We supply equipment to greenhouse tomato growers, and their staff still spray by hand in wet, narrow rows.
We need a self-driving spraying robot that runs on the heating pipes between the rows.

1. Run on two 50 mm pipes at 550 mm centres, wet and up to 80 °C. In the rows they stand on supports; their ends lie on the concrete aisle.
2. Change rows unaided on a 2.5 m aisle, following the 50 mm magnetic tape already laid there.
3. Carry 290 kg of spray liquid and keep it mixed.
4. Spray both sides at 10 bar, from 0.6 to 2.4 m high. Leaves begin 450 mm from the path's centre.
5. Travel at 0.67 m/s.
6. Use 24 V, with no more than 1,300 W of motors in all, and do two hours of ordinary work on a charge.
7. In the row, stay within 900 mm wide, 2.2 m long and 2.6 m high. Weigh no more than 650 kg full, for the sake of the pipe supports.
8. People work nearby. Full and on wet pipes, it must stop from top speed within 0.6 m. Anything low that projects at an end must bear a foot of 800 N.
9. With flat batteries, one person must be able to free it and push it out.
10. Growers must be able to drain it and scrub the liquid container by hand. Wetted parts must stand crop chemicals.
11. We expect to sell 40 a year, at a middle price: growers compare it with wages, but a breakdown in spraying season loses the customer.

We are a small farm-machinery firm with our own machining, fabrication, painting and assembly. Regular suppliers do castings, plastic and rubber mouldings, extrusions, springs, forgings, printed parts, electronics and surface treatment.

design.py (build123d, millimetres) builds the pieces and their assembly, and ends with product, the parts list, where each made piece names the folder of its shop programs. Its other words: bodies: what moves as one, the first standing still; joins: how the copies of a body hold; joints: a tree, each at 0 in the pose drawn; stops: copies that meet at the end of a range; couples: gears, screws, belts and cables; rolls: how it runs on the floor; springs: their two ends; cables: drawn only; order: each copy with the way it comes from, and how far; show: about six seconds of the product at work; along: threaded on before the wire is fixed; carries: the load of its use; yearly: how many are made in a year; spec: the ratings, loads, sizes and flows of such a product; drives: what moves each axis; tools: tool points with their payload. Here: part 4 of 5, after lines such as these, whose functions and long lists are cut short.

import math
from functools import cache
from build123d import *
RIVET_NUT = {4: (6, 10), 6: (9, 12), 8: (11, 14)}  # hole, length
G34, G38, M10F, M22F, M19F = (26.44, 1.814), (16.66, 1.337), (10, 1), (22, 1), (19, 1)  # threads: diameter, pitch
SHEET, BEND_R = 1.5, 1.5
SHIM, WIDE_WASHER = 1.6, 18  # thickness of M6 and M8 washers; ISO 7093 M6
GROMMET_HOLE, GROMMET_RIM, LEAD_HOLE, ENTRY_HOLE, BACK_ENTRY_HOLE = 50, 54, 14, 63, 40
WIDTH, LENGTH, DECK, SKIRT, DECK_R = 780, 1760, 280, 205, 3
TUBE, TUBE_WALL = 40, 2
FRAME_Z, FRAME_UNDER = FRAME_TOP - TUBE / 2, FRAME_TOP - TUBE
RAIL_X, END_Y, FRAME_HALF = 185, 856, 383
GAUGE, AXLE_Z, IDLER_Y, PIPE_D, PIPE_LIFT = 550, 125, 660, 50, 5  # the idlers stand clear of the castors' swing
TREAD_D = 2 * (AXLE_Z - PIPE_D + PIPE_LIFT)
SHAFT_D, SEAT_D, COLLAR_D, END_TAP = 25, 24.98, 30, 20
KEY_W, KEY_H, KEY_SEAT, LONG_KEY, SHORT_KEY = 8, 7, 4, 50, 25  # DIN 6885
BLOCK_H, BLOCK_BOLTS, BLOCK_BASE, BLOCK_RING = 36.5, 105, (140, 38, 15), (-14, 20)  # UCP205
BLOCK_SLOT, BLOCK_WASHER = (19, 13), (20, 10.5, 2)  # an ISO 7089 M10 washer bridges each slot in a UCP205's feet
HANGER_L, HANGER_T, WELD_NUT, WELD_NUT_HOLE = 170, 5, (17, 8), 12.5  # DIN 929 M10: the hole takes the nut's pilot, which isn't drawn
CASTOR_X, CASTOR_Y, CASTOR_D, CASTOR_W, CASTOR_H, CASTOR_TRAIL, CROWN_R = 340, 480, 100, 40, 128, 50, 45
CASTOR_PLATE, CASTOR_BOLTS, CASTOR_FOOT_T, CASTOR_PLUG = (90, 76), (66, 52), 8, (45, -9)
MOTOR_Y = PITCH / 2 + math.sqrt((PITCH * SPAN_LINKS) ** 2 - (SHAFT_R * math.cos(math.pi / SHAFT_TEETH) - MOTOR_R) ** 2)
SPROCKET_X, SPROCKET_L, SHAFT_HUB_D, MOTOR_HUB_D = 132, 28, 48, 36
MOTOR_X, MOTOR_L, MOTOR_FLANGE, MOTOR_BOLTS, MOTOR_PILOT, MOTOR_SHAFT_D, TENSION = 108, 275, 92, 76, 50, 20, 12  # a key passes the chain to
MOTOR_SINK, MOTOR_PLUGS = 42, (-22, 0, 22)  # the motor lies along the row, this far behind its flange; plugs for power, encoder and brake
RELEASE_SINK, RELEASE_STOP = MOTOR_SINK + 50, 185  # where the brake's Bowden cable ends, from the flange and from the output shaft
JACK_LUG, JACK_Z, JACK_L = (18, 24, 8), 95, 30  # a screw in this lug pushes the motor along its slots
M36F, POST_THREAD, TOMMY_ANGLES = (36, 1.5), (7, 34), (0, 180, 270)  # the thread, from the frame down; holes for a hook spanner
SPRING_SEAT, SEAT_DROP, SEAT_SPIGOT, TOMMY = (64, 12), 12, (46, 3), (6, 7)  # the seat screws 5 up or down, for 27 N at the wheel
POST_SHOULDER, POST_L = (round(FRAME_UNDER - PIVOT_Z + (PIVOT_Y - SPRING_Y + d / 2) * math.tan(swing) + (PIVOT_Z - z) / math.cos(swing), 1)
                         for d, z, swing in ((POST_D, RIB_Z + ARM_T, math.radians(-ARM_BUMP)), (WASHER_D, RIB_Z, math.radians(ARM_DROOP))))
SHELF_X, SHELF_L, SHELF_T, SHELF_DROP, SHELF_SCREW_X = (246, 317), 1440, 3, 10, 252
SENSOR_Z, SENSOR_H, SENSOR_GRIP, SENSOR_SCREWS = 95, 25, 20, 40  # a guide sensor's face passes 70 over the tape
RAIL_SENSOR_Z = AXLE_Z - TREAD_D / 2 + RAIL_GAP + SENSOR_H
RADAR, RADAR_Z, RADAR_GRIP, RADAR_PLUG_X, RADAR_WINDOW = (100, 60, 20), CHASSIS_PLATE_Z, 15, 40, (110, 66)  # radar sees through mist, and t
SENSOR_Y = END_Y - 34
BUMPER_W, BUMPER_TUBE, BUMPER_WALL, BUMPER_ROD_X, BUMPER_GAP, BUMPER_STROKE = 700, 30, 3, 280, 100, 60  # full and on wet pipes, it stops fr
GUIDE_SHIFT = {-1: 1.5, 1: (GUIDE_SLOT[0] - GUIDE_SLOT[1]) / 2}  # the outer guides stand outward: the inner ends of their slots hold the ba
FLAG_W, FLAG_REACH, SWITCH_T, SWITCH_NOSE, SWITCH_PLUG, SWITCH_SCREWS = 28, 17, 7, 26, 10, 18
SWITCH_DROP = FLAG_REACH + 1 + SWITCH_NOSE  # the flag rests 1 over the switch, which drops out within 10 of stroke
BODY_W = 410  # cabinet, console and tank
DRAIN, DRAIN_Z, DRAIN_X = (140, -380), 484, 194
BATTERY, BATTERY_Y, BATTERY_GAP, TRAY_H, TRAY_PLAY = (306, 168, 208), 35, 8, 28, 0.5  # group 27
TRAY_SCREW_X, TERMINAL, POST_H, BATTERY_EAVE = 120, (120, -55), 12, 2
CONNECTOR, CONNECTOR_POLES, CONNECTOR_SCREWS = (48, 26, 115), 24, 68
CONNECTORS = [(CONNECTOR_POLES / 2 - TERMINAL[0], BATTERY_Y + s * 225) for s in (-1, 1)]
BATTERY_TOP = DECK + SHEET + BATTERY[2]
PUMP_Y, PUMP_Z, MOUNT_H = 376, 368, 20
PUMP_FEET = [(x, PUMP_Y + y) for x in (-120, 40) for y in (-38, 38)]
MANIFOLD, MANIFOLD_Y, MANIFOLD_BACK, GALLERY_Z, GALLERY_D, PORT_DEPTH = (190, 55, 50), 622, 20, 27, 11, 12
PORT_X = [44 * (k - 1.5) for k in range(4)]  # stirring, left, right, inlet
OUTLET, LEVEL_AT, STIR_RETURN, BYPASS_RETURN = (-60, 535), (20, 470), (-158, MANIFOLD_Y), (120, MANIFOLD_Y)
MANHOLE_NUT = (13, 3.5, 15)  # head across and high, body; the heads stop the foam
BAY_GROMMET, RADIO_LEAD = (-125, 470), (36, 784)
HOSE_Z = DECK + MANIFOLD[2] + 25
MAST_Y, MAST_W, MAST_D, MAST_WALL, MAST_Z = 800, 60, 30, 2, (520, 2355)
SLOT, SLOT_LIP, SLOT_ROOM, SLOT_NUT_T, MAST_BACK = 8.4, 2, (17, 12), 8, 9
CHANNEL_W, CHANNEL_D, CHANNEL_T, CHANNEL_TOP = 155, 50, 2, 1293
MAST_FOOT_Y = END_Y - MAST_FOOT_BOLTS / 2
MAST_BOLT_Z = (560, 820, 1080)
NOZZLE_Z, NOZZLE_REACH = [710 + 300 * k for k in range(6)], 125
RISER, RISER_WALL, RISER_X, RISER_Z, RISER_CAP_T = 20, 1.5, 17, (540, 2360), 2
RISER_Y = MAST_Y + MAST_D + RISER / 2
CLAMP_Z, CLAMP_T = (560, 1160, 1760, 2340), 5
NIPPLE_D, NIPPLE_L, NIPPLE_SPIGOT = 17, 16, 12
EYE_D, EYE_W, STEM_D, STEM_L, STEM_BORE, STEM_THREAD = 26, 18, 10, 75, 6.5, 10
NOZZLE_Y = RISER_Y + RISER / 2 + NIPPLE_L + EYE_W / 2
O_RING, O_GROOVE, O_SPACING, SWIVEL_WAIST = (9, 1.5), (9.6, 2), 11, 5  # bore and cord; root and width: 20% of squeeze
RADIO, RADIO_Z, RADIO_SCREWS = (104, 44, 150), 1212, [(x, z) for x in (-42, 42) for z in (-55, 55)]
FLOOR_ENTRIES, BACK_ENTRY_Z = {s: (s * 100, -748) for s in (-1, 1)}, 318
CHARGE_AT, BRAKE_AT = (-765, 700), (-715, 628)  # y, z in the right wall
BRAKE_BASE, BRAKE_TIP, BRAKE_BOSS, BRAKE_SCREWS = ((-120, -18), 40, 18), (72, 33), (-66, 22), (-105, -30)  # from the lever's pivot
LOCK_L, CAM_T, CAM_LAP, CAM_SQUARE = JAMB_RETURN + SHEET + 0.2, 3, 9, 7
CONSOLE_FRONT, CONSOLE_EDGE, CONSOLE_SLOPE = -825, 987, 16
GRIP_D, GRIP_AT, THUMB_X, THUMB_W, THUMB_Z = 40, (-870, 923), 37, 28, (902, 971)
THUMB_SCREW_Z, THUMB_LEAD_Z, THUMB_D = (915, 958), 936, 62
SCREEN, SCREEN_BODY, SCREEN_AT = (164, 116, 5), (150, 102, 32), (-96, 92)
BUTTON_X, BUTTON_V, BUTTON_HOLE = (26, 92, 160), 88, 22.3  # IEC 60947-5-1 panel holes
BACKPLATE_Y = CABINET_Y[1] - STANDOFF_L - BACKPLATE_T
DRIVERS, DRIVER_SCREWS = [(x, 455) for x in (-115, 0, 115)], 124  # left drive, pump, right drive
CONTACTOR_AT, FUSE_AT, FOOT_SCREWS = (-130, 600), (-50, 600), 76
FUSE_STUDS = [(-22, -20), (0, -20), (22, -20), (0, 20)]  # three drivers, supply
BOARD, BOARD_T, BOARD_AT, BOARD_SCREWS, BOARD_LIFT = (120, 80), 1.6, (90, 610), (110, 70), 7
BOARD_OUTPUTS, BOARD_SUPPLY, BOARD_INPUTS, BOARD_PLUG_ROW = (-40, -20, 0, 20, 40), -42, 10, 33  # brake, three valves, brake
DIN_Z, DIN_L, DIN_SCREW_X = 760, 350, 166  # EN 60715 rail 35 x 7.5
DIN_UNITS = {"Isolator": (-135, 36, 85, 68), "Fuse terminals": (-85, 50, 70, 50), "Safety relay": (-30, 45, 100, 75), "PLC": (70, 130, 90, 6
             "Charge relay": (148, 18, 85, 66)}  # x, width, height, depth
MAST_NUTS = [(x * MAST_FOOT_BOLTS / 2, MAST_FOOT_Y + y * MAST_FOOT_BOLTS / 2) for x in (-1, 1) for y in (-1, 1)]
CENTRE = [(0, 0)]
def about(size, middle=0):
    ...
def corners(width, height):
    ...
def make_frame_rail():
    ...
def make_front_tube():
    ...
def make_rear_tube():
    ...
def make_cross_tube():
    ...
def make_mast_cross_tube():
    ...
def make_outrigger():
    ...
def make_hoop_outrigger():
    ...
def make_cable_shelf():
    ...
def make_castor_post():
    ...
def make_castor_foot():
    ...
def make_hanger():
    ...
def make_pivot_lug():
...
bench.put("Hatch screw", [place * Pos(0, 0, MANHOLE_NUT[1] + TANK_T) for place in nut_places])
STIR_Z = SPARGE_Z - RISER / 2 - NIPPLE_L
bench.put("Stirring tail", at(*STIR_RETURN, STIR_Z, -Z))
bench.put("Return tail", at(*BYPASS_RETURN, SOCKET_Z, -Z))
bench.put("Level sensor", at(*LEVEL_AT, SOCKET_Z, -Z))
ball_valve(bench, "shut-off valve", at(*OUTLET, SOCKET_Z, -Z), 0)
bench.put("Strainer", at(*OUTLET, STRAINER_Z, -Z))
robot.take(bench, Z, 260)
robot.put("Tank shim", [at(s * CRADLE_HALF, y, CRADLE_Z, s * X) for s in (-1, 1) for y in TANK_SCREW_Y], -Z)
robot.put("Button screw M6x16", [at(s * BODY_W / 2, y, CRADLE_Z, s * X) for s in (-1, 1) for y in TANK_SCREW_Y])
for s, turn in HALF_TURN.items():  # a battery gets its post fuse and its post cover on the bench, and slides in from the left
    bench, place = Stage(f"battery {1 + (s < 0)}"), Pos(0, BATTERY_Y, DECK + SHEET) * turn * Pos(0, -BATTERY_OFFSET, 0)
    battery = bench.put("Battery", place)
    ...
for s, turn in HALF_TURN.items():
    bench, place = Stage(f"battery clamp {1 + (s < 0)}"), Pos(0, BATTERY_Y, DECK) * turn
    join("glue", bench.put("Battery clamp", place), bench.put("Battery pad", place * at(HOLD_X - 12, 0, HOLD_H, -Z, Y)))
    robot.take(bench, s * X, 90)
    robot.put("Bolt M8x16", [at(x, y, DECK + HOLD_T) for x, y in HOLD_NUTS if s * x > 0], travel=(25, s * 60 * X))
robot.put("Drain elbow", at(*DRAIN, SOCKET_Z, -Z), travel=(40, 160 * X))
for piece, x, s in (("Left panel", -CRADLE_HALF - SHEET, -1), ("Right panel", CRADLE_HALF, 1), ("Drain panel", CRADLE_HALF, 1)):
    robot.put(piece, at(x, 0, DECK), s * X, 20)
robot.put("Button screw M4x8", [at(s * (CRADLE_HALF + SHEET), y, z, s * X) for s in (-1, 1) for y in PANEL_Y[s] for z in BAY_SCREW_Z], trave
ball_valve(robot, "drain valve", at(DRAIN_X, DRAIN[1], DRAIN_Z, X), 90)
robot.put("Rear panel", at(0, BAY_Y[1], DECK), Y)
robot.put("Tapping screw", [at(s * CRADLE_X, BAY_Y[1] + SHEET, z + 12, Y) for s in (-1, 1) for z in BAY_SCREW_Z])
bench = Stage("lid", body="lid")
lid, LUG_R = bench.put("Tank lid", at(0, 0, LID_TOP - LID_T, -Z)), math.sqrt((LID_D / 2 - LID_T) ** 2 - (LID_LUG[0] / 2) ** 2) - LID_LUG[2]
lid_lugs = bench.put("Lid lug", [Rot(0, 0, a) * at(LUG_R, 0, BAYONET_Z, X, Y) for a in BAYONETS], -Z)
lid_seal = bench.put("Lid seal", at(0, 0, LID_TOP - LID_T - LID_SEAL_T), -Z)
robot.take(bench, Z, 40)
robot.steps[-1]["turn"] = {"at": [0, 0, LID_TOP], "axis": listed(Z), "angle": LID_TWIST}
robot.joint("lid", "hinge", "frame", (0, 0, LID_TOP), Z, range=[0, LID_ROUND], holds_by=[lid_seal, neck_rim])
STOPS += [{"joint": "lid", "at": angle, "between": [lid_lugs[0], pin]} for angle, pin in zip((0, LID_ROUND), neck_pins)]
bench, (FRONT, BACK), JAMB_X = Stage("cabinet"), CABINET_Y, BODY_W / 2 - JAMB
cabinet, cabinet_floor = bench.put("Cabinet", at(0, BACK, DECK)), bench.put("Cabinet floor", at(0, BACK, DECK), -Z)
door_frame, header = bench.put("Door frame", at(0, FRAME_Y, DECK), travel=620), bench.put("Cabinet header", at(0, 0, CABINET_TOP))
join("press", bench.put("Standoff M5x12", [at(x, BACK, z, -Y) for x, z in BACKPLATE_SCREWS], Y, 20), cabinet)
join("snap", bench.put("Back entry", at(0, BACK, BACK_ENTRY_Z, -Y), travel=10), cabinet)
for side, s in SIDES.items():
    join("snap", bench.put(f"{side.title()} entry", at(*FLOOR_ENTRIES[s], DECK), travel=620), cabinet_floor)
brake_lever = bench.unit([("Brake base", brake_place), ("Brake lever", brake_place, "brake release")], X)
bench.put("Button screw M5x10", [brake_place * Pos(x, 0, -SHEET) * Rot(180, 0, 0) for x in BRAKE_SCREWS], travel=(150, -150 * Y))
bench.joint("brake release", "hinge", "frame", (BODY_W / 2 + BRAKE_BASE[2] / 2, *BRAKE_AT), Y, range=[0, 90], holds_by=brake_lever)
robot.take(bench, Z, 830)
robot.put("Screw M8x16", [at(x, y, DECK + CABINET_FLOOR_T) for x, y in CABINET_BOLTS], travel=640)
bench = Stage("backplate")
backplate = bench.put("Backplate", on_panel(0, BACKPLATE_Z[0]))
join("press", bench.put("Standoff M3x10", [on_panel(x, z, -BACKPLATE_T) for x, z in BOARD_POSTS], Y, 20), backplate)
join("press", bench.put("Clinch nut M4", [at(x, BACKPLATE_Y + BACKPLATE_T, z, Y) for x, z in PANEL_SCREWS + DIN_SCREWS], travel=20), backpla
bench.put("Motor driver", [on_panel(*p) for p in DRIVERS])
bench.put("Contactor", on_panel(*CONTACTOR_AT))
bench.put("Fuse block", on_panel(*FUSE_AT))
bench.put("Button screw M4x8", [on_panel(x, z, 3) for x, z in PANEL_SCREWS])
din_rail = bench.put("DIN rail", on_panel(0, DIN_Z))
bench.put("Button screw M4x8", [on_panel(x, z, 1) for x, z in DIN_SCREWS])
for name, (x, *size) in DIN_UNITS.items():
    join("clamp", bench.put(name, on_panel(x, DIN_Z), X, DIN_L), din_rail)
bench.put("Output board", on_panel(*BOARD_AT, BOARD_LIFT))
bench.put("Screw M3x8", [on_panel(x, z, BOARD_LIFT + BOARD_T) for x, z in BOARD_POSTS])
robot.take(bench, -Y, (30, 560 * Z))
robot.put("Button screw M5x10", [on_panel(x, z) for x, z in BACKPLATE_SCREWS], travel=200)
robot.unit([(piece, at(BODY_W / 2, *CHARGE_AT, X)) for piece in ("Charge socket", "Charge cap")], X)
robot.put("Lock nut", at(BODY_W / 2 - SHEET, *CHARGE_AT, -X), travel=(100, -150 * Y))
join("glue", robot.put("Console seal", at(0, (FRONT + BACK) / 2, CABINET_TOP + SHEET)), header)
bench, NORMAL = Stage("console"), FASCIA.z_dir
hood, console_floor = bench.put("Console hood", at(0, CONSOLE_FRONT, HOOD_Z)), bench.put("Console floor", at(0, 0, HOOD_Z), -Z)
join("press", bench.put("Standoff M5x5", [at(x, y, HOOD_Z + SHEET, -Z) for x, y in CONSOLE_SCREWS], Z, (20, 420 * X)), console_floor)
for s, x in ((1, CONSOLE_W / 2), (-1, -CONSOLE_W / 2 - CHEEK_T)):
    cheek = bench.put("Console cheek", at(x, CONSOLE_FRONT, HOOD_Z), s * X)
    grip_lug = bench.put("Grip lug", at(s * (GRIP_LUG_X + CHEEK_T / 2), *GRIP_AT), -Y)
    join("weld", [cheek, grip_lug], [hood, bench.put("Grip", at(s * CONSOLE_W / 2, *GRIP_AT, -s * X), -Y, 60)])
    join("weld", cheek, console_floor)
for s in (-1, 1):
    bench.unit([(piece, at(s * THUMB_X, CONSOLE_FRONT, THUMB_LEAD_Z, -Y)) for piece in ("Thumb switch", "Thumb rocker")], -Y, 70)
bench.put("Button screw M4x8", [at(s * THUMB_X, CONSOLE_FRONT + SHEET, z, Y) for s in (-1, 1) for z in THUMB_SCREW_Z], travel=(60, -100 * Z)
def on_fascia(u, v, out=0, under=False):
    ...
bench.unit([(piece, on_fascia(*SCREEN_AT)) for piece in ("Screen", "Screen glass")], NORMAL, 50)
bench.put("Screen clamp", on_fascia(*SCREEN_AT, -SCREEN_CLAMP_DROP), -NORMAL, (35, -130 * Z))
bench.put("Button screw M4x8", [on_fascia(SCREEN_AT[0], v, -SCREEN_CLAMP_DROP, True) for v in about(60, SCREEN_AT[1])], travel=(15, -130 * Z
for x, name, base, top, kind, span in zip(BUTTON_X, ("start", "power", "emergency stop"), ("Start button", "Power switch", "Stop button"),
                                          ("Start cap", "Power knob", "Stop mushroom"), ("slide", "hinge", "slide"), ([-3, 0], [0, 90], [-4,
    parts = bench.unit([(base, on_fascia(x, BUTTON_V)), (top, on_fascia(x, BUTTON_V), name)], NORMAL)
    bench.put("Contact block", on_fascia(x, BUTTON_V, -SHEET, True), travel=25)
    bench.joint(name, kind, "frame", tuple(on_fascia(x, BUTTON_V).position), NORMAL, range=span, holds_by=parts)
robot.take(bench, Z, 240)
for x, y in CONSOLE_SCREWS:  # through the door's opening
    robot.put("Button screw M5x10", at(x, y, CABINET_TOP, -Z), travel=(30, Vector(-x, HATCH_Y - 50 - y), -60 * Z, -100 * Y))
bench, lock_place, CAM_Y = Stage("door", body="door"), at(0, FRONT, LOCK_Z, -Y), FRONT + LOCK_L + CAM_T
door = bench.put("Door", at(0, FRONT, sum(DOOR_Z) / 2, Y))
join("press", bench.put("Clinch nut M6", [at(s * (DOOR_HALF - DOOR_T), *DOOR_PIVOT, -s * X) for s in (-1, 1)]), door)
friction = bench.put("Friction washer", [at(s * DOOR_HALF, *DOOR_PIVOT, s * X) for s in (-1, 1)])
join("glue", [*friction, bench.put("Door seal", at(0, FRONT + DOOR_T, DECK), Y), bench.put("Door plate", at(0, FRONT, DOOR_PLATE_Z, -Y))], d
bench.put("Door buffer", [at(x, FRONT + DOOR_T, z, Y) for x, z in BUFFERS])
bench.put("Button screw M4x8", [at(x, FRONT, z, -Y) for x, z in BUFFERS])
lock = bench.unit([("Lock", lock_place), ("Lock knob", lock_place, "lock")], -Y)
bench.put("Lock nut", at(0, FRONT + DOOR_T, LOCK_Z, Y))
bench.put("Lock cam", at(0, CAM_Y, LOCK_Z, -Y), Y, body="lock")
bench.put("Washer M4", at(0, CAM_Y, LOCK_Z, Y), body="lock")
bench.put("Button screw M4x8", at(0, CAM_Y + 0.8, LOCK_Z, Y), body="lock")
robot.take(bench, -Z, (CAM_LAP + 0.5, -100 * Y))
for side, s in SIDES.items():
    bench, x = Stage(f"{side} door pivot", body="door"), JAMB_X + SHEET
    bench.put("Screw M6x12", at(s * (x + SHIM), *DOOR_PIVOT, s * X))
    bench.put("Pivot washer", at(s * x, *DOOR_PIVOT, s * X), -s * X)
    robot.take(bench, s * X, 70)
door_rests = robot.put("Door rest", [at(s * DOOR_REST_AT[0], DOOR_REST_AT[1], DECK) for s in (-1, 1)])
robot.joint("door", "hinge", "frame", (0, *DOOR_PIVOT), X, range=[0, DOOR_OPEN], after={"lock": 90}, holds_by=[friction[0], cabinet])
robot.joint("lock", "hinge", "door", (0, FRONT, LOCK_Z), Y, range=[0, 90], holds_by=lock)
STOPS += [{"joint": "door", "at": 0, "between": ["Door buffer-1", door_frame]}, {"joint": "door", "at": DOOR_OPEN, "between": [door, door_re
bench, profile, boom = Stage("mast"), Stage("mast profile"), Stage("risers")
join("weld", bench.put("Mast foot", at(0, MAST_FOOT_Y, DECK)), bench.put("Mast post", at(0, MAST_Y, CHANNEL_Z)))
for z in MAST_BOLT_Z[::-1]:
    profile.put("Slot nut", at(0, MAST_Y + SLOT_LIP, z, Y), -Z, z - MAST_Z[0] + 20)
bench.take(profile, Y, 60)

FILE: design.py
bench.put("Screw M8x12", [at(0, MAST_Y - CHANNEL_T, z, -Y) for z in MAST_BOLT_Z], travel=60)
bench.unit([(piece, at(0, MAST_Y - CHANNEL_T, RADIO_Z, -Y)) for piece in ("Radio", "Radio buzzer")], -Y, 60)
bench.put("Button screw M4x8", [at(x, MAST_Y, RADIO_Z + z, Y) for x, z in RADIO_SCREWS])
BOSS_Y, INLET_Z = RISER_Y + RISER / 2, RISER_Z[0] - RISER_CAP_T
for side, s in SIDES.items():
    pipe, x = Stage(f"{side} riser"), s * RISER_X
    riser = pipe.put("Riser", at(x, RISER_Y, RISER_Z[0]))
    riser_foot = pipe.put("Riser foot", at(x, RISER_Y, INLET_Z), -Z)
    join("weld", [riser_foot, pipe.put("Riser cap", at(x, RISER_Y, RISER_Z[1])), *pipe.put("Swivel spindle", [at(x, BOSS_Y, z, Y) for z in NOZZLE_Z])], riser)
    join("weld", pipe.put("Riser boss", at(x, RISER_Y, INLET_Z, -Z)), riser_foot)
    boom.take(pipe, s * X, 60)
join("weld", boom.put("Riser clamp", [at(0, BOSS_Y + CLAMP_T, z, -Y) for z in CLAMP_Z], Y), ["Riser-1", "Riser-2"])
boom.put("Riser tail", [at(s * RISER_X, RISER_Y, INLET_Z - NIPPLE_L, -Z) for s in SIDES.values()])
bench.take(boom, Y, 60)
bench.put("Screw M6x35", [at(0, BOSS_Y + CLAMP_T, z, Y) for z in CLAMP_Z])
robot.take(bench, Y, 200)
for t in (-1, 1):
    robot.put("Bolt M8x20", [at(x, y, CHANNEL_Z) for x, y in MAST_NUTS if t * (y - MAST_FOOT_Y) > 0], travel=(40, 30 * t * Y, 300 * X))
NOZZLES = [(f"{side} nozzle {k + 1}", s, z) for side, s in SIDES.items() for k, z in enumerate(NOZZLE_Z)]
spindles = [at(s * RISER_X, BOSS_Y, z, Y) for name, s, z in NOZZLES]
for z in about(O_SPACING, EYE_Z):
    robot.put("O-ring", [place * Pos(0, 0, z) for place in spindles])
stems = robot.step([robot.copy("Nozzle stem", at(s * RISER_X, NOZZLE_Y, z, s * X), name) for name, s, z in NOZZLES], Y)
wave_washers = robot.put("Wave washer", [place * Pos(0, 0, NIPPLE_L + EYE_W) for place in spindles])
robot.put("Wide washer", [place * Pos(0, 0, STUD_Z) for place in spindles])
robot.put("Swivel nut", [place * Pos(0, 0, STUD_Z + SHIM) for place in spindles])
EYE_CORNERS = [(2 * RISER_X + z, r) for r, z in NOZZLE_STEM[1:3]]
NOZZLE_SWING = round(180 - math.degrees(max(math.atan2(v, u) + math.asin(STEM_NECK[0] / 2 / math.hypot(u, v)) for u, v in EYE_CORNERS)), 1)
for k, ((name, s, z), stem, washer) in enumerate(zip(NOZZLES, stems, wave_washers)):
    STOPS += [{"joint": name, "at": angle, "between": [stem, stems[k - len(NOZZLE_Z)]]} for angle in (-NOZZLE_SWING, NOZZLE_SWING)]
    robot.unit([(piece, at(s * (RISER_X + STEM_L), NOZZLE_Y, z, s * X), name) for piece in ("Nozzle cap", "Nozzle tip")], s * X)
    robot.joint(name, "hinge", "frame", (s * RISER_X, NOZZLE_Y, z), -s * Y, range=[-NOZZLE_SWING, NOZZLE_SWING], holds_by=[washer, stem])

# ---------------------------------------------------------------- cables and hoses
CABLES = []
RED, BLACK, GREY, ORANGE, HOSE = "red plastic", "black plastic", "grey plastic", "orange plastic", "black rubber"


def cable(d, finish, *corner_points, end_on="frame", bend=3.2):
    """A run through corners, each rounded to so many diameters."""
    points = [Vector(p) for p in corner_points]
    runs = [(b - a).normalized() for a, b in zip(points, points[1:])]
    through = [(points[0], runs[0])]
    for p, a, b in zip(points[1:], runs, runs[1:]):
        reach = max(bend * d * math.tan(math.radians(a.get_angle(b)) / 2), 4)
        through += [(p - a * reach, a), (p + b * reach, b)]
    through = [["frame", listed(p), listed(way)] for p, way in through] + [[end_on, listed(points[-1]), listed(runs[-1])]]
    CABLES.append({"d": d, "finish": finish, "through": through})


def terminal(x, z, out):
    return x, BACKPLATE_Y - out, z


def din_terminal(name, across_it, row):
    x, width, high, depth = DIN_UNITS[name]
    return terminal(x + across_it, DIN_Z + row * 29, depth - 12)


def driver_plug(k, across_it, row):
    return terminal(DRIVERS[k][0] + across_it, DRIVERS[k][1] + row * 38, DRIVER_H)


def board_plug(across_it, row):
    return terminal(BOARD_AT[0] + across_it, BOARD_AT[1] + row * BOARD_PLUG_ROW, BOARD_LIFT + BOARD_T)


def jumper(d, finish, a, b, y):
    cable(d, finish, a, (a[0], y, a[2]), (b[0], y, b[2]), b)


def contactor_stud(row):
    return terminal(CONTACTOR_AT[0], CONTACTOR_AT[1] + row * 16, 62)


def fuse_stud(k):
    return terminal(FUSE_AT[0] + FUSE_STUDS[k][0], FUSE_AT[1] + FUSE_STUDS[k][1], 40)


def operator_lead(d, finish, u, v, depth, end):
    start = on_fascia(u, v, -depth).position
    cable(d, finish, start, start - NORMAL * 22, (start.X, -745, 905), (end[0], -745, 835), (end[0], -745, end[2]), end)


# batteries: each has two leads to its plug; the harness joins the sockets in series
LEAD_Z, POLE_X, POLE_Y, HARNESS_X, HARNESS_Z = BATTERY_TOP + POST_COVER_H / 2, TERMINAL[0], BATTERY_OFFSET - TERMINAL[1], 163, (296, 308)
NEAR_POLE, FAR_POLE = about(CONNECTOR_POLES, CONNECTORS[0][0])
for t, (x, y) in zip((-1, 1), CONNECTORS):
    for finish, post, reach in ((RED, t * POLE_X, POST_FUSE_L), (BLACK, -t * POLE_X, POST_COVER_L)):
        way = [(NEAR_POLE, y)] if post < 0 else [(post, y), (FAR_POLE, y)]
        cable(9, finish, (post, BATTERY_Y + t * (POLE_Y + reach), LEAD_Z), *[(*p, LEAD_Z) for p in way], (*way[-1], DECK + CONNECTOR[2]))
(FRONT_LUG, FRONT_TURN), (REAR_LUG, REAR_TURN) = ([y + t * reach for reach in (CONNECTOR[1] / 2, 45)] for t, (x, y) in zip((-1, 1), CONNECTORS))
cable(9, RED, *[(x, y, HARNESS_Z[0]) for x, y in ((FAR_POLE, FRONT_LUG), (FAR_POLE, FRONT_TURN), (HARNESS_X, FRONT_TURN), (HARNESS_X, REAR_TURN), (FAR_POLE, REAR_TURN), (FAR_POLE, REAR_LUG))])
PIERCED = {"back": [], -1: [], 1: []}  # the cables through each entry plate
for finish, head, x, y, end in ((RED, [(NEAR_POLE, FRONT_LUG), (NEAR_POLE, -300)], -8, -757, din_terminal("Isolator", 8, -1)),
                                (BLACK, [(NEAR_POLE, REAR_LUG), (NEAR_POLE, REAR_TURN), (HARNESS_X, REAR_TURN), (HARNESS_X, -300)], 8, -750, din_terminal("Fuse terminals", 15, -1))):
    PIERCED["back"].append((9, x, 0))
    cable(9, finish, *[(*p, HARNESS_Z[1]) for p in head], (x, -540, BACK_ENTRY_Z), (x, y, BACK_ENTRY_Z), (end[0], y, end[2]), end)

# on the backplate
jumper(9, RED, contactor_stud(-1), fuse_stud(3), -750)
jumper(4, RED, din_terminal("Fuse terminals", -9, 1), din_terminal("Isolator", -9, -1), -736)
jumper(9, RED, din_terminal("Isolator", -9, 1), contactor_stud(1), -760)
for d, finish, dz, lane, end in ((4, RED, 4.5, -745, din_terminal("Charge relay", 4, -1)), (4, BLACK, -4.5, CHARGE_AT[0], din_terminal("Fuse terminals", 21, -1)),
                                (2.5, GREY, 0, -752, din_terminal("Charge relay", -4, -1))):  # the socket's poles: plus, minus, pilot
    y, z = CHARGE_AT[0], CHARGE_AT[1] + dz
    cable(d, finish, (BODY_W / 2 - 26, y, z), (160, y, z), (end[0], lane, end[2]), end)
jumper(4, RED, din_terminal("Charge relay", 4, 1), din_terminal("Fuse terminals", 7, 1), -750)  # charging current
jumper(2.5, RED, din_terminal("Charge relay", -4, 1), din_terminal("Fuse terminals", 7, -1), -754)  # coil
jumper(4, GREY, din_terminal("Charge relay", 0, 1.3), din_terminal("Safety relay", 6, 1.4), -746)  # mirror contact
for k in range(3):
    jumper(6, RED, fuse_stud(k), driver_plug(k, -30, 1), -740 - 7 * k)
    jumper(6, BLACK, din_terminal("Fuse terminals", 9 * k - 18, -1), driver_plug(k, -15, 1), -728 - 3 * k)
    jumper(5, GREY, din_terminal("PLC", 8 * k - 58, -1), driver_plug(k, 25, 1), -738)
    jumper(4, GREY, din_terminal("Safety relay", 6 * k - 6, -1.4), driver_plug(k, 10, 1), -744)  # enable
jumper(4, RED, din_terminal("Isolator", 9, 1), din_terminal("Fuse terminals", -15, 1), -730)
jumper(4, BLACK, din_terminal("Fuse terminals", 20, 1), din_terminal("PLC", -52, 1), -742)
jumper(4, BLACK, din_terminal("Fuse terminals", 14, 1), din_terminal("Safety relay", -12, 1), -735)
jumper(4, GREY, din_terminal("Safety relay", -18, -1), terminal(CONTACTOR_AT[0] + 18, CONTACTOR_AT[1], 52), -738)  # coil
jumper(4, GREY, din_terminal("Safety relay", -18, -1.4), terminal(CONTACTOR_AT[0] - 18, CONTACTOR_AT[1], 52), -744)  # mirror contact
jumper(4, GREY, din_terminal("Safety relay", 18, -1), board_plug(BOARD_SUPPLY, 1), -735)
jumper(6, GREY, din_terminal("Safety relay", 18, 1.4), din_terminal("PLC", -34, 1), -740)  # status, speed and direction
jumper(6, GREY, din_terminal("PLC", 20, -1), board_plug(BOARD_INPUTS, 1), -730)  # first output group, with its common
jumper(4, RED, din_terminal("PLC", -59, 1.4), din_terminal("PLC", 2, -1.4), -734)  # the control rail to the second group's common

# to the console
operator_lead(6, GREY, SCREEN_AT[0] + 45, SCREEN_AT[1], SCREEN_BODY[2] + 8, din_terminal("PLC", -44, 1))
for u, finish, end in ((BUTTON_X[0] - 6, GREY, din_terminal("Safety relay", 12, 1)), (BUTTON_X[0] + 6, GREY, din_terminal("PLC", -20, 1)),
                       (BUTTON_X[1] - 8, RED, din_terminal("Fuse terminals", 0, 1)), (BUTTON_X[1], RED, din_terminal("Safety relay", -18, 1)),
                       (BUTTON_X[1] + 8, RED, din_terminal("PLC", -59, 1)), (BUTTON_X[2], GREY, din_terminal("Safety relay", 18, 1))):
    operator_lead(4, finish, u, BUTTON_V, SHEET + 48, end)
for s in (-1, 1):
    end = din_terminal("Safety relay", s * 3, 1)
    cable(4, GREY, (s * THUMB_X, CONSOLE_FRONT + 10, THUMB_LEAD_Z), (s * THUMB_X, -765, THUMB_LEAD_Z), (end[0], -755, end[2]), end)
BRAKE_INLET = Vector(BODY_W / 2 - 8, BRAKE_AT[0], BRAKE_AT[1] + BRAKE_BOSS[0])
end = din_terminal("Safety relay", 12, -1.4)
cable(4, GREY, BRAKE_INLET + 6 * Z, BRAKE_INLET + 6 * Z - 30 * X, (end[0], -745, end[2]), end)

# under the deck
WAY_Z, WAY_X, DROP_X = FRAME_UNDER - SHELF_DROP / 2, SHELF_SCREW_X + 6, 208  # on the shelves; the castors' cables leave them inboard
ENTRY_SPOTS = [Vector(0, -r).rotate(Axis.Z, 360 * k / count) for r, count in ((23, 11), (10.5, 5)) for k in range(count)]
LANES, CROSSING_Y = {-1: [], 1: []}, -810


def entry(s, d):
    """Pierces the next place in the floor's entry plate on side s, and gives its x and y."""
    spot = ENTRY_SPOTS[len(PIERCED[s])]
    PIERCED[s].append((d, spot.X, spot.Y))
    return FLOOR_ENTRIES[s][0] + spot.X, FLOOR_ENTRIES[s][1] + spot.Y


def through_floor(s, d, finish, start, tail, end_on="frame"):
    """From the backplate down through the entry plate on side s, then to the points of tail(x, y)."""
    x, y = entry(s, d)
    cable(d, finish, start, (start[0], FLOOR_ENTRIES[s][1], start[2]), (x, y, 325), *tail(x, y), end_on=end_on)


def under_deck(s, d, finish, start, tail, end_on="frame"):
    """Through the floor, then in a lane of its own along that side's shelf to the points of tail(x)."""
    lane = s * (WAY_X + sum(LANES[s]) + d / 2)
    LANES[s].append(d + 0.5)
    through_floor(s, d, finish, start, lambda x, y: [(x, y, WAY_Z), (lane, CROSSING_Y, WAY_Z), *tail(lane)], end_on)


for side, s in SIDES.items():  # a motor's cables hang in a bend from the frame to its plugs
    k, tail = 1 + s, MOTOR_Y + MOTOR_L
    for aside, reach, d, finish, start in zip(MOTOR_PLUGS, (64, 54, 46), (9, 6, 5), (ORANGE, GREY, BLACK), (driver_plug(k, -10, -1), driver_plug(k, 20, -1), board_plug(BOARD_OUTPUTS[2 * k], -1))):
        u, v = s * (MOTOR_X - MOTOR_SINK + aside), tail + reach
        under_deck(s, d, finish, start, lambda x: [(x, v, WAY_Z), (u, v, WAY_Z), (u, v, AXLE_Z), (u, tail, AXLE_Z)], f"{side} arm")
BAY_X, BAY_LEAD_Y = BAY_GROMMET
under_deck(-1, 9, ORANGE, driver_plug(1, -10, -1), lambda x: [(x, BAY_LEAD_Y - 3, WAY_Z), (BAY_X - 8, BAY_LEAD_Y - 3, WAY_Z), (BAY_X - 8, BAY_LEAD_Y - 3, PUMP_Z), (BAY_X - 8, PUMP_Y + 58, PUMP_Z)])
for k, port in enumerate(PORT_X[:3]):
    u, v, z = BAY_X + 2, BAY_LEAD_Y - 2 - 6 * k, 460 + 7 * k
    under_deck(-1, 5, BLACK, board_plug(BOARD_OUTPUTS[k + 1], -1), lambda x: [(x, v, WAY_Z), (u, v, WAY_Z), (u, v, z), (u, MANIFOLD_Y, z), (port, MANIFOLD_Y, z), (port, MANIFOLD_Y, MANIFOLD_TOP + 100)])
u, v, z = BAY_X + 12, BAY_LEAD_Y - 6, SOCKET_Z - SENDER_L
under_deck(1, 4, GREY, din_terminal("PLC", -22, -1), lambda x: [(x, v, WAY_Z), (u, v, WAY_Z), (u, v, z - 25), (*LEVEL_AT, z - 25), (*LEVEL_AT, z)])
v, (_, y, z) = BAY_LEAD_Y - 1, SENSOR_PORT
under_deck(1, 4, GREY, din_terminal("PLC", -14, -1), lambda x: [(x, v, WAY_Z), (u, v, WAY_Z), (u, v, z), (0, v, z), (0, y - SENDER_L, z)])
PLUG_Y, PLUG_Z, RAIL_PLUG_Z, LOCK_PLUG_Z = SENSOR_Y - 28, SENSOR_Z - SENSOR_H / 2, RAIL_SENSOR_Z - SENSOR_H / 2, CASTOR_H + CASTOR_PLUG[1]
for s in (-1, 1):
    u, z, plug_x = s * (BUMPER_ROD_X + GUIDE_SHIFT[-1]), FRAME_Z - SWITCH_DROP - SWITCH_PLUG, s * (CASTOR_X - CASTOR_PLUG[0])
    under_deck(s, 4, GREY, din_terminal("Safety relay", s * 3, -1), lambda x: [(x, 735, WAY_Z), (u, 780, z), (u, FLAG_Y - 2 * SWITCH_T, z)])
    under_deck(s, 4, GREY, din_terminal("PLC", 2 + s * 3, -1), lambda x: [(x, CASTOR_Y - 25, WAY_Z), (s * DROP_X, CASTOR_Y - 25, WAY_Z), (s * DROP_X, CASTOR_Y, LOCK_PLUG_Z), (plug_x, CASTOR_Y, LOCK_PLUG_Z)])
    through_floor(s, 4, GREY, din_terminal("PLC", 2 + s * 9, -1), lambda x, y: [(x, y, WAY_Z), (x, -CASTOR_Y, WAY_Z), (s * DROP_X, -CASTOR_Y, WAY_Z), (s * DROP_X, -CASTOR_Y, LOCK_PLUG_Z), (plug_x, -CASTOR_Y, LOCK_PLUG_Z)])
under_deck(1, 5, GREY, din_terminal("PLC", 58, -1), lambda x: [(x, RADIO_LEAD[1], WAY_Z), (*RADIO_LEAD, WAY_Z), (*RADIO_LEAD, RADIO_Z - RADIO[2] / 2 - 12)])
under_deck(1, 4, GREY, din_terminal("PLC", 50, -1), lambda x: [(x, 765, WAY_Z), (0, 765, WAY_Z), (0, 765, PLUG_Z), (0, PLUG_Y, PLUG_Z)])
under_deck(1, 4, GREY, din_terminal("PLC", 42, -1), lambda x: [(x, 770, WAY_Z), (GAUGE / 2, 770, RAIL_PLUG_Z), (GAUGE / 2, PLUG_Y, RAIL_PLUG_Z)])
under_deck(1, 4, GREY, din_terminal("Safety relay", 9, -1), lambda x: [(x, 755, WAY_Z), (RADAR_PLUG_X, 755, WAY_Z), (RADAR_PLUG_X, 755, RADAR_Z), (RADAR_PLUG_X, END_Y - 10, RADAR_Z)])
through_floor(1, 4, GREY, din_terminal("PLC", 34, -1), lambda x, y: [(x, y, 190), (0, -765, 190), (0, -765, PLUG_Z), (0, -PLUG_Y, PLUG_Z)])
through_floor(-1, 4, GREY, din_terminal("PLC", -30, -1), lambda x, y: [(x, y, 190), (-GAUGE / 2, -770, 190), (-GAUGE / 2, -770, RAIL_PLUG_Z), (-GAUGE / 2, -PLUG_Y, RAIL_PLUG_Z)])
through_floor(-1, 4, GREY, din_terminal("Safety relay", -9, -1), lambda x, y: [(x, y, RADAR_Z), (-RADAR_PLUG_X, -800, RADAR_Z), (-RADAR_PLUG_X, 10 - END_Y, RADAR_Z)])
for side, s in SIDES.items():  # Bowden cables from the brake lever, between the two arms, to each motor's hand release
    (x, y), start, u, z = entry(1, 5), BRAKE_INLET + s * 4 * Y - 3 * Z, s * (MOTOR_X - RELEASE_SINK), WAY_Z - 3
    cable(5, BLACK, start, (x, start.Y, start.Z), (x, y, 440), (x, y, z), (u, -600, z), (u, 100, z), (u, MOTOR_Y, AXLE_Z), (u, MOTOR_Y + RELEASE_STOP, AXLE_Z), end_on=f"{side} arm", bend=9)
for s in (-1, 1):  # to the front bumper's switches
    u, z = s * (BUMPER_ROD_X + GUIDE_SHIFT[-1]), FRAME_Z - SWITCH_DROP - SWITCH_PLUG
    through_floor(s, 4, GREY, din_terminal("Safety relay", s * 13.5, -1), lambda x, y: [(x, y, z), (u, -775, z), (u, 2 * SWITCH_T - FLAG_Y, z)])

# hoses
VALVE_REACH = VALVE_BODY / 2 + VALVE_TAIL_L
cable(24, HOSE, (OUTLET[0] + 60, OUTLET[1], PUMP_INLET_Z), (PUMP_HEAD_X, OUTLET[1], PUMP_INLET_Z), (PUMP_HEAD_X, PUMP_Y + 80, PUMP_INLET_Z))
cable(15, HOSE, (PUMP_HEAD_X, PUMP_Y, PUMP_Z + 72), (PUMP_HEAD_X, PUMP_Y, 495), (PORT_X[3], MANIFOLD_Y, 495), (PORT_X[3], MANIFOLD_Y, MANIFOLD_TOP + 96))
cable(15, HOSE, (*BYPASS_RETURN, DECK + GALLERY_Z + 42), (*BYPASS_RETURN, SOCKET_Z - CHECK_TAIL_L))
cable(15, HOSE, (PORT_X[0] - VALVE_REACH, MANIFOLD_Y, HOSE_Z), (*STIR_RETURN, HOSE_Z), (*STIR_RETURN, STIR_Z - CHECK_TAIL_L))
for s in (-1, 1):
    cable(15, HOSE, (s * PORT_X[2], MANIFOLD_Y + VALVE_REACH, HOSE_Z), (s * RISER_X, RISER_Y, HOSE_Z), (s * RISER_X, RISER_Y, INLET_Z - NIPPLE_L - 30))

# ---------------------------------------------------------------- parts list
BLUE, BRIGHT, ZINC, S235, DC01, SS304 = "#1580c0 paint", "stainless steel", "zinc steel", "mild steel S235", "steel DC01", "stainless steel 304"
ALU_SHEET, POM, C45 = "aluminium 5052-H32", "acetal (POM)", "steel C45"

MADE = [(S235, BLUE, "Frame rail, Front tube, Rear tube, Cross tube, Mast cross tube, Outrigger, Hoop outrigger, Castor post, Castor foot, Hanger, Pivot lug, Spring post, "
                     "Sensor bracket, Rail sensor bracket, Bumper bar, Cradle rail, Cradle cross tube, Cradle leg, Cradle foot, Cabinet floor, Console cheek, Grip, Grip lug"),
        (S235, "dark grey paint", "Swing arm, Left swing arm, Arm box, Spring rib, Gate plate, Pivot tube, Bearing pad, Motor plate, Jack lug"),
        (DC01, BLUE, "Deck, Cabinet, Door frame, Cabinet header, Console hood, Console floor"), (ALU_SHEET, BLUE, "End cover, Side cover"),
        (DC01, "dark grey paint", "Chain guard, Inner guard, Outer guard, Battery tray, Battery clamp"),
        (S235, ZINC, "Spring seat, End washer, Drive spacer, Idler spacer, Bumper flag"),
        (C45, ZINC, "Drive shaft, Idler axle, Pivot pin"),
        (SS304, BRIGHT, "Hoop, Bumper rod, Tank floor, Tank roof, Hatch cover, Tank side, Tank baffle, Tank neck, Neck rim, Neck pin, Tank lid, Lid lug, Tank boss, Sparge pipe, Mast foot, Mast post, Riser, Riser cap, "
                        "Riser foot, Riser boss, Swivel spindle, Riser clamp, Screen clamp"),
        (ALU_SHEET, "aluminium", "Left panel, Right panel, Drain panel, Rear panel, Backplate, Door, Cable shelf"), (ALU_SHEET, "white paint", "Door plate"), ("acrylic", "white plastic", "Chassis plate"),
        ("aluminium 6063-T6", "aluminium", "Mast"), ("PA6", "black plastic", "Rail wheel"), (POM, "black plastic", "Manifold, Bumper guide"),
        ("phosphor bronze", "bronze", "Pivot bush"), ("brass C360", "chrome", "Nozzle stem"), ("spring steel", ZINC, "Arm spring, Bumper spring"),
        ("rubber EPDM", "black rubber", "Bumper strip"), ("foam", "black rubber", "Lid seal"), ("FR4", "green", "Output board")]


def thread(male, size, start, end):
    d, pitch = size if isinstance(size, tuple) else (size, {4: 0.7, 5: 0.8, 6: 1, 8: 1.25, 10: 1.5}[size])
    return {"male": male, "d": d, "pitch": pitch, "from": list(start), "to": list(end)}


def male(size, length):
    return thread(True, size, (0, 0, 0), (0, 0, -length))


def tapped(size, spots, z0, z1):
    return [thread(False, size, (*p, z0), (*p, z1)) for p in spots]


def bought(name, material, finish, grams, threads=()):
    return {"bought": name, "material": material, "finish": finish, "grams": grams, **({"threads": list(threads)} if threads else {})}


GEARMOTOR = "right-angle brushless gear motor 24 V 400 W 3000 rpm, planetary and spiral bevel 25:1, with spring brake 1 N m and encoder, IP65"
BLOCK, VALVE = "pillow block bearing UCP205, sealed", "ball valve G3/4, PTFE seats"
CASTOR = "heavy swivel castor 100 x 40, crowned polyurethane, trail 50, 250 kg, with spring-applied direction lock, freed by 24 V 0.3 A or by its latching pull pin"
FLOOR_WHEEL = "drive wheel 250 x 50, polyurethane on aluminium, bore 25 with keyway, 600 kg"
TRACTION_WHEEL = "drive wheel 160 x 50, polyurethane for 100 C on aluminium, bore 25 with keyway, 400 kg"
CONNECTOR_PAIR, CHARGER = "keyed battery connector 120 A, 2 poles, socket and plug", "charging socket 24 V 25 A, 3 female poles, M19, with cap, IP67"
BRAKE_LEVER = "latching lever for two Bowden cables, with interlock switch 24 V, IP65"
NOZZLE, LINK = "hollow-cone nozzle 1.0 L/min at 10 bar, ceramic tip, strainer and anti-drip valve", "radio link 24 V with buzzer, IP66"
LOCK, THUMB, DISPLAY = "quarter-turn cam lock M19 with wing knob", "rocker switch in a sealed case, 24 V 2 A", "touch screen 5.7 inch, 24 V 6 W, IP65"
START, POWER, STOP = "lit push button 22 mm", "rotary switch 22 mm with 48 mm plate", "emergency stop button 22 mm, latching"
SPROCKET_TAP = lambda hub_d, bore: [thread(False, 6, (-hub_d / 2, 0, SPROCKET_L - 8), (-bore / 2, 0, SPROCKET_L - 8))]
DRAIN_DROP, DRAIN_REACH = SOCKET_Z - DRAIN_Z, DRAIN_X - DRAIN[0]
BOUGHT = {
    "Gearmotor": bought(GEARMOTOR, "steel", "black paint", 6000, tapped(8, corners(MOTOR_BOLTS, MOTOR_BOLTS), 0, -14)),
    "Gearmotor shaft": bought(GEARMOTOR, "steel", "steel", 180),
    "Pillow block": bought(BLOCK, "cast iron", "#2f5f4a paint", 650),
    "Bearing insert": bought(BLOCK, "steel", "steel", 130, [thread(False, 6, (-17, 0, SET_SCREW_Z - BLOCK_RING[0]), (-SHAFT_D / 2, 0, SET_SCREW_Z - BLOCK_RING[0]))]),
    "Shaft sprocket": bought("sprocket 08B, 18 teeth, bore 25 with keyway", "steel", "blackened steel", 400, SPROCKET_TAP(SHAFT_HUB_D, SHAFT_D)),
    "Motor sprocket": bought("sprocket 08B, 12 teeth, bore 20 with keyway", "steel", "blackened steel", 190, SPROCKET_TAP(MOTOR_HUB_D, MOTOR_SHAFT_D)),
    "Chain": bought("roller chain 08B-1, 48 links", "steel", "steel", 420),
    "Seat screw": bought("set screw M6x10 with brass tip", "stainless steel", BRIGHT, 1.5, [male(6, 10)]),
    "Key 8x7x50": bought("parallel key DIN 6885 A 8x7x50", "steel", "steel", 21),
    "Key 8x7x25": bought("parallel key DIN 6885 A 8x7x25", "steel", "steel", 10),
    "Key 6x6x25": bought("parallel key DIN 6885 A 6x6x25", "steel", "steel", 7),
    "Wheel hub": bought(FLOOR_WHEEL, "aluminium", "aluminium", 1400), "Tyre": bought(FLOOR_WHEEL, "polyurethane", "#8a6a45 rubber", 650),
    "Traction hub": bought(TRACTION_WHEEL, "aluminium", "aluminium", 780), "Traction tyre": bought(TRACTION_WHEEL, "polyurethane", BLACK, 320),
    "Castor plate": bought(CASTOR, "steel", ZINC, 520), "Castor fork": bought(CASTOR, "steel", ZINC, 560), "Castor wheel": bought(CASTOR, "polyurethane", "#77736a plastic", 400),
    "Radar": bought("safety radar 24 V 3 W with a warning and a protective field, two safe outputs, IP67", "PBT", "yellow plastic", 160),
    "Guide sensor": bought("magnetic guide sensor 24 V, range 80 mm on 50 mm tape, IP67", "ABS", BLACK, 220), "Rail sensor": bought("inductive sensor 24 V, range 30 mm, IP67", "PBT", BLACK, 90),
    "Bumper switch": bought("flat inductive safety switch 24 V, range 2 mm, off at 3 mm, IP67", "PBT", "yellow plastic", 25),
    "Battery": bought("sealed lead-acid battery 12 V 100 Ah, group 27", "ABS", "dark grey plastic", 28500),
    "Pump": bought("diaphragm pump 18 L/min at 10 bar with built-in 14 bar relief valve and brushless motor 24 V 450 W, FKM seals", "aluminium", "#1f7f78 paint", 6800, tapped(6, [(x, y - PUMP_Y) for x, y in PUMP_FEET], 0, 6)),
    "Pump mount": bought("anti-vibration mount 25 x 20, M6 male and female", "steel", HOSE, 28, [thread(True, 6, (0, 0, MOUNT_H), (0, 0, MOUNT_H + 8)), *tapped(6, CENTRE, 0, 11)]),  # rubber between steel ends
    "Ball valve": bought(VALVE, "PP", BLACK, 110, [male(G34, 14), *tapped(G34, CENTRE, VALVE_L, VALVE_L - 14)]), "Valve lever": bought(VALVE, "PP", BLACK, 30),
    "Drain elbow": bought("elbow G3/4, male and female", "PP", BLACK, 50, [male(G34, 14), thread(False, G34, (DRAIN_REACH, 0, DRAIN_DROP), (DRAIN_REACH - 14, 0, DRAIN_DROP))]),
    "Strainer": bought("suction strainer G3/4, 50 mesh", "PP", BLACK, 260, [male(G34, 14)]),
    "Pressure filter": bought("pressure filter G3/8, 100 mesh, 20 bar", "PP", "grey plastic", 110, [male(G38, 10)]),
    "Solenoid valve": bought("solenoid valve G3/8, 24 V 10 W, 16 bar, normally shut, FKM", "stainless steel", BLACK, 320,
                             [male(G38, 10), thread(False, G38, (0, VALVE_BODY / 2, VALVE_PORT_Z), (0, VALVE_BODY / 2 - 11, VALVE_PORT_Z))]),
    "Valve tail": bought("hose tail G3/8 x 10", "stainless steel", BRIGHT, 30, [male(G38, 10)]),
    "Level sensor": bought("hydrostatic level sensor G3/4, 0 to 100 mbar, 24 V, 4 to 20 mA, IP67", "stainless steel", BRIGHT, 160, [male(G34, 14)]),
    "Pressure sensor": bought("pressure sensor G3/8, 0 to 16 bar, 24 V, 4 to 20 mA, IP67", "stainless steel", BRIGHT, 90, [male(G38, 10)]),
    "Agitator": bought("venturi agitator M10x1, 1.7 L/min at 10 bar, draws 5 to 1", "stainless steel", BRIGHT, 70, [male(M10F, 10)]),
    "Stirring tail": bought("check valve M10x1 with hose tail 10, FKM", "stainless steel", BRIGHT, 55, [male(M10F, 10)]),
    "Regulator": bought("pressure regulator with bypass G3/8, 2 to 15 bar", "brass", "brass", 380, [male(G38, 10)]),
    "Gauge": bought("pressure gauge 50 mm, 25 bar, G3/8", "stainless steel", BRIGHT, 130, [male(G38, 10)]),
    "Return tail": bought("check valve G3/4 with hose tail 10, FKM", "PP", BLACK, 30, [male(G34, 14)]), "Riser tail": bought("hose tail M10x1 x 10", "stainless steel", BRIGHT, 18, [male(M10F, 10)]),
    "O-ring": bought("O-ring 9 x 1.5, FKM", "rubber FKM", HOSE, 0.1),
    "Nozzle cap": bought(NOZZLE, "acetal", "#1e90d0 plastic", 18, tapped(M10F, CENTRE, -STEM_THREAD, 0)), "Nozzle tip": bought(NOZZLE, "ceramic", "ivory plastic", 1),
    "Slot nut": bought("T-slot nut M8, slot 8", "steel", ZINC, 15, tapped(8, CENTRE, 0, SLOT_NUT_T)),
    "Radio": bought(LINK, "PC", "#e6ddd0 plastic", 380, tapped(4, RADIO_SCREWS, 0, 9)), "Radio buzzer": bought(LINK, "PC", BLACK, 30),
    "Door buffer": bought("door buffer 14 x 20, M4 female", "nylon", BLACK, 5, tapped(4, CENTRE, 0, 9)),
    "Lock": bought(LOCK, "zinc", BLACK, 35, [male(M19F, 20)]), "Lock knob": bought(LOCK, "zinc", BLACK, 40, tapped(4, CENTRE, 0.2 - LOCK_L - CAM_T, 8 - LOCK_L)),
    "Lock cam": bought("lock cam with lead-in ramp, square 7", "steel", ZINC, 15),
    "Lock nut": bought("thin nut M19x1", "steel", ZINC, 7, tapped(M19F, CENTRE, 0, 4)),
    "Brake base": bought(BRAKE_LEVER, "aluminium", BLUE, 190, tapped(5, [(x, 0) for x in BRAKE_SCREWS], 0, 11)), "Brake lever": bought(BRAKE_LEVER, "steel", "black paint", 55),
    "Thumb switch": bought(THUMB, "PC", "light grey plastic", 60, tapped(4, [(0, z - THUMB_LEAD_Z) for z in THUMB_SCREW_Z], 0, 9)), "Thumb rocker": bought(THUMB, "PC", BLACK, 8),
    "Screen": bought(DISPLAY, "ABS", "#4a5058 plastic", 420, tapped(4, [(0, y) for y in about(60)], -SCREEN_BODY[2], 9 - SCREEN_BODY[2])),
    "Screen glass": bought(DISPLAY, "glass", "#6f7090 plastic", 30),
    "Start button": bought(START, "zinc", "chrome", 30, [male(M22F, 16)]), "Start cap": bought(START, "PC", "#b0505a plastic", 4),
    "Power switch": bought(POWER, "PC", "grey plastic", 30, [male(M22F, 16)]), "Power knob": bought(POWER, "PC", BLACK, 15),
    "Stop button": bought(STOP, "zinc", "chrome", 30, [male(M22F, 16)]), "Stop mushroom": bought(STOP, "PC", "#c81e32 plastic", 15),
    "Contact block": bought("contact block with ring nut M22, 2 poles, 24 V 6 A", "PA6", "dark grey plastic", 40, tapped(M22F, CENTRE, 0, 16)),
    "Motor driver": bought("brushless motor driver 24 V, 25 A rated, 50 A peak, encoder and safe enable inputs", "aluminium", "blackened steel", 520),
    "Contactor": bought("DC contactor 100 A, coil 24 V, with mirror contact", "PA6", BLACK, 340), "Fuse block": bought("fuse block with three 40 A fuses", "PA6", BLACK, 140),
    "Post fuse": bought("battery post clamp with 80 A fuse and cover", "brass", RED, 120), "Post cover": bought("battery post clamp with cover", "brass", BLACK, 70),
    "Battery socket": bought(CONNECTOR_PAIR, "PC", GREY, 90), "Battery plug": bought(CONNECTOR_PAIR, "PC", GREY, 80),
    "DIN rail": bought("DIN rail EN 60715 35 x 7.5 x 350", "steel", ZINC, 120),
    "Isolator": bought("DC isolator 100 A, DIN rail clip", "PA6", "white plastic", 210),
    "Fuse terminals": bought("fused terminals 1 x 2 A, 3 x 5 A and 1 x 20 A, and minus bar 100 A, DIN rail clip", "PA6", GREY, 160),
    "Safety relay": bought("configurable safety relay 24 V, 20 inputs, 4 outputs 4 A, monitored manual reset, DIN rail clip", "PA6", "yellow plastic", 260),
    "PLC": bought("PLC 24 V, 14 digital and 2 analogue inputs, 12 outputs 0.5 A in two isolated groups, CAN and RS-485, DIN rail clip", "ABS", "light grey plastic", 400),
    "Charge relay": bought("DC relay 25 A, coil 24 V 0.1 A with suppressor, with mirror contact, DIN rail clip", "PA6", "white plastic", 130),
    "Grommet": bought("cable grommet 50, for 1.5 mm sheet", "rubber EPDM", HOSE, 5),
    **{f"{name} entry": bought(f"membrane cable entry {d}, for {len(PIERCED[key])} cables, IP65", "rubber EPDM", HOSE, grams)
       for name, key, d, grams in (("Left", -1, ENTRY_HOLE, 30), ("Right", 1, ENTRY_HOLE, 30), ("Back", "back", BACK_ENTRY_HOLE, 10))},
    "Shelf spacer": bought("spacer 6.4 x 12 x 10", "aluminium", "aluminium", 2), "Tank shim": bought("slotted shim M6, 3 mm", "stainless steel", BRIGHT, 8),
    "Wide washer": bought("washer ISO 7093 M6", "stainless steel", BRIGHT, 3), "Friction washer": bought("nylon washer DIN 9021 M6, self-adhesive", "nylon", "white plastic", 0.4),
    "Battery pad": bought("EPDM foam tape 15 x 6", "foam", HOSE, 2), "Battery cushion": bought("EPDM foam tape 20 x 12", "foam", HOSE, 8),
    "Console seal": bought("EPDM foam tape 10 x 5", "foam", HOSE, 8), "Door seal": bought("hollow EPDM door seal 18 x 24, self-adhesive, joined to a ring", "rubber EPDM", HOSE, 150),
    "Lead grommet": bought("cable grommet 14, for 1.5 mm sheet", "rubber EPDM", HOSE, 1),
    "Charge socket": bought(CHARGER, "PA6", BLACK, 25, [male(M19F, 20)]), "Charge cap": bought(CHARGER, "PA6", BLACK, 3),
    "Tube plug 40": bought("ribbed plug for square tube 40 x 40 x 2", "LDPE", BLACK, 6), "Tube plug 30": bought("ribbed plug for square tube 30 x 30 x 1.5", "LDPE", BLACK, 4),
    "Bumper plug": bought("ribbed plug for square tube 30 x 30 x 3", "LDPE", BLACK, 4), "Door rest": bought("self-adhesive rubber foot 20 x 20 x 10", "rubber EPDM", HOSE, 5),
    "Rivet nut M8": bought("flush rivet nut M8", "steel", ZINC, 5, tapped(8, CENTRE, 0, -RIVET_NUT[8][1])),
    "Rivet nut M6": bought("flush rivet nut M6", "steel", ZINC, 3, tapped(6, CENTRE, 0, -RIVET_NUT[6][1])),
    "Rivet nut M4": bought("flush rivet nut M4", "steel", ZINC, 1, tapped(4, CENTRE, 0, -RIVET_NUT[4][1])),
    "Hatch nut": bought("closed-end sealing rivet nut M6 with spacer head 3.5", "stainless steel", BRIGHT, 7, tapped(6, CENTRE, MANHOLE_NUT[1], 3 - MANHOLE_NUT[2])),
    "Weld nut M10": bought("weld nut DIN 929 M10", "steel", "steel", 10, tapped(10, CENTRE, 0, WELD_NUT[1])),
}
STANDARD = {"Tapping screw": "TAPPING 4.2x13", "Long tapping screw": "TAPPING 4.2x16", "Jam nut": "ISO4035 M6", "Clinch nut M4": "CLINCH M4", "Clinch nut M6": "CLINCH M6",
            "Standoff M5x12": "STANDOFF M5x12", "Standoff M5x5": "STANDOFF M5x5", "Standoff M3x10": "STANDOFF M3x10", "Washer M4": "ISO7089 M4", "Washer M8": "ISO7089 M8", "Washer M10": "ISO7089 M10", "Pivot washer": "NYLON M6",
            **{name: f"{standard} {name.split()[-1]}" for name in PLACES
               for kind, standard in (("Bolt M", "ISO4017"), ("Screw M", "ISO4762"), ("Button screw M", "ISO7380"), ("Set screw M", "ISO4026")) if name.startswith(kind)}}
STAINLESS = {"Hatch screw": "ISO7380 M6x12", "Wave washer": "DIN137 M10", "Swivel nut": "ISO7040 M6"}
PIECES = {**{name: {"folder": name.lower().replace(" ", "_"), "material": material, "finish": finish} for material, finish, names in MADE for name in names.split(", ")},
          **BOUGHT, **{name: {"bought": size} for name, size in STANDARD.items()},
          **{name: {"bought": size, "material": BRIGHT, "finish": BRIGHT} for name, size in STAINLESS.items()}}

PIECES["Spring post"]["threads"] = [thread(True, M36F, *[(0, 0, z) for z in POST_THREAD]), *tapped(8, CENTRE, POST_L, POST_L - END_TAP)]
PIECES["Spring seat"]["threads"] = [*tapped(M36F, CENTRE, 0, SEAT_H), thread(False, 6, *[(0, d / 2, SPRING_SEAT[1] / 2) for d in (SPRING_SEAT[0], M36F[0])])]


def aim(angle):
    return {name: angle for name, s, z in NOZZLES}


def swivel_all(angle):
    return {joint["name"]: angle for joint in JOINTS if joint["name"].endswith("swivel")}


def run_to(distance):
    return {"roll": distance, **{f"{end} idler": -round(math.degrees(2 * distance / TREAD_D)) for end in ("front", "rear")}}


def copies(name, shape):
    return [place * shape for place in PLACES[name]]


if __name__ == "__main__":
    assembly = Compound(children=[
        *copies("Frame rail", make_frame_rail()),  # Frame rail
        *copies("Cross tube", make_cross_tube()),  # Cross tube
        *copies("Mast cross tube", make_mast_cross_tube()),  # Mast cross tube
        *copies("Front tube", make_front_tube()),  # Front tube
        *copies("Rear tube", make_rear_tube()),  # Rear tube
        *copies("Outrigger", make_outrigger()),  # Outrigger
        *copies("Hoop outrigger", make_hoop_outrigger()),  # Hoop outrigger
        *copies("Hanger", make_hanger()),  # Hanger
        *copies("Weld nut M10", make_thin_nut(10, *WELD_NUT)),  # Weld nut M10
        *copies("Spring post", make_spring_post()),  # Spring post
        *copies("Spring seat", make_spring_seat()),  # Spring seat
        *copies("Seat screw", make_set_screw(10)),  # Seat screw
        *copies("Castor post", make_castor_post()),  # Castor post
        *copies("Castor foot", make_castor_foot()),  # Castor foot
        *copies("Pivot lug", make_pivot_lug()),  # Pivot lug
        *copies("Sensor bracket", make_sensor_bracket()),  # Sensor bracket
        *copies("Rail sensor bracket", make_rail_sensor_bracket()),  # Rail sensor bracket
        *copies("Tube plug 40", make_tube_plug(TUBE, TUBE_WALL)),  # Tube plug 40
        *copies("Rivet nut M8", make_rivet_nut(8)),  # Rivet nut M8
        *copies("Rivet nut M6", make_rivet_nut(6)),  # Rivet nut M6
        *copies("Shelf spacer", make_ring(12, 6.4, SHELF_DROP)),  # Shelf spacer
        *copies("Cable shelf", make_cable_shelf()),  # Cable shelf
        *copies("Button screw M6x20", make_screw("ISO7380", 6, 20)),  # Button screw M6x20
        *copies("Swing arm", make_swing_arm()),  # Swing arm
        *copies("Left swing arm", make_left_swing_arm()),  # Left swing arm
        *copies("Pivot tube", make_pivot_tube()),  # Pivot tube
        *copies("Bearing pad", make_bearing_pad()),  # Bearing pad
        *copies("Arm box", make_arm_box()),  # Arm box
        *copies("Motor plate", make_motor_plate()),  # Motor plate
        *copies("Jack lug", make_jack_lug()),  # Jack lug
        *copies("Spring rib", make_spring_rib()),  # Spring rib
        *copies("Gate plate", make_gate_plate()),  # Gate plate
        *copies("Pivot bush", make_pivot_bush()),  # Pivot bush
        *copies("Gearmotor", make_gearmotor()),  # Gearmotor
        *copies("Gearmotor shaft", make_gearmotor_shaft()),  # Gearmotor shaft
        *copies("Washer M8", make_ring(16, 8.4, SHIM)),  # Washer M8
        *copies("Screw M8x20", make_screw("ISO4762", 8, 20)),  # Screw M8x20
        *copies("Set screw M6x30", make_set_screw(JACK_L)),  # Set screw M6x30
        *copies("Jam nut", make_thin_nut(6, 10, 3)),  # Jam nut
        *copies("Key 6x6x25", make_key(6, 6, SHORT_KEY)),  # Key 6x6x25
        *copies("Motor sprocket", make_motor_sprocket()),  # Motor sprocket
        *copies("Set screw M6x6", make_set_screw(6)),  # Set screw M6x6
        *copies("Drive shaft", make_drive_shaft()),  # Drive shaft
        *copies("Key 8x7x25", make_key(KEY_W, KEY_H, SHORT_KEY)),  # Key 8x7x25
        *copies("Shaft sprocket", make_shaft_sprocket()),  # Shaft sprocket
        *copies("Set screw M6x10", make_set_screw(10)),  # Set screw M6x10
        *copies("Pillow block", make_pillow_block()),  # Pillow block
        *copies("Bearing insert", make_bearing_insert()),  # Bearing insert
        *copies("Washer M10", make_ring(*BLOCK_WASHER)),  # Washer M10
        *copies("Bolt M10x30", make_screw("ISO4017", 10, 30)),  # Bolt M10x30
        *copies("Chain", make_chain()),  # Chain
        *copies("Chain guard", make_chain_guard()),  # Chain guard
        *copies("Inner guard", make_inner_guard()),  # Inner guard
        *copies("Outer guard", make_outer_guard()),  # Outer guard
        *copies("Button screw M6x12", make_screw("ISO7380", 6, 12)),  # Button screw M6x12
        *copies("Drive spacer", make_drive_spacer()),  # Drive spacer
        *copies("Key 8x7x50", make_key(KEY_W, KEY_H, LONG_KEY)),  # Key 8x7x50
        *copies("Traction hub", make_traction_hub()),  # Traction hub
        *copies("Traction tyre", make_traction_tyre()),  # Traction tyre
        *copies("Wheel hub", make_wheel_hub()),  # Wheel hub
        *copies("Tyre", make_tyre()),  # Tyre
        *copies("End washer", make_end_washer()),  # End washer
        *copies("Bolt M8x20", make_screw("ISO4017", 8, 20)),  # Bolt M8x20
        *copies("Arm spring", make_arm_spring()),  # Arm spring
        *copies("Pivot pin", make_pivot_pin()),  # Pivot pin
        *copies("Idler axle", make_idler_axle()),  # Idler axle
        *copies("Idler spacer", make_idler_spacer()),  # Idler spacer
        *copies("Rail wheel", make_rail_wheel()),  # Rail wheel
        *copies("Bolt M10x35", make_screw("ISO4017", 10, 35)),  # Bolt M10x35
        *copies("Castor plate", make_castor_plate()),  # Castor plate
        *copies("Castor fork", make_castor_fork()),  # Castor fork
        *copies("Castor wheel", make_castor_wheel()),  # Castor wheel
        *copies("Screw M8x12", make_screw("ISO4762", 8, 12)),  # Screw M8x12
        *copies("Guide sensor", make_guide_sensor()),  # Guide sensor
        *copies("Screw M5x25", make_screw("ISO4762", 5, 25)),  # Screw M5x25
        *copies("Rail sensor", make_rail_sensor()),  # Rail sensor
        *copies("Radar", make_radar()),  # Radar
        *copies("Screw M5x20", make_screw("ISO4762", 5, 20)),  # Screw M5x20
        *copies("Bumper switch", make_bumper_switch()),  # Bumper switch
        *copies("Tapping screw", make_tapping_screw(13)),  # Tapping screw
        *copies("Bumper guide", make_bumper_guide()),  # Bumper guide
        *copies("Screw M8x30", make_screw("ISO4762", 8, 30)),  # Screw M8x30
        *copies("Long tapping screw", make_tapping_screw(16)),  # Long tapping screw
        *copies("Deck", make_deck()),  # Deck
        *copies("Clinch nut M6", make_clinch_nut(6)),  # Clinch nut M6
        *copies("Grommet", make_grommet()),  # Grommet
        *copies("Lead grommet", make_lead_grommet()),  # Lead grommet
        *copies("Pump", make_pump()),  # Pump
        *copies("Pump mount", make_pump_mount()),  # Pump mount
        *copies("Screw M6x10", make_screw("ISO4762", 6, 10)),  # Screw M6x10
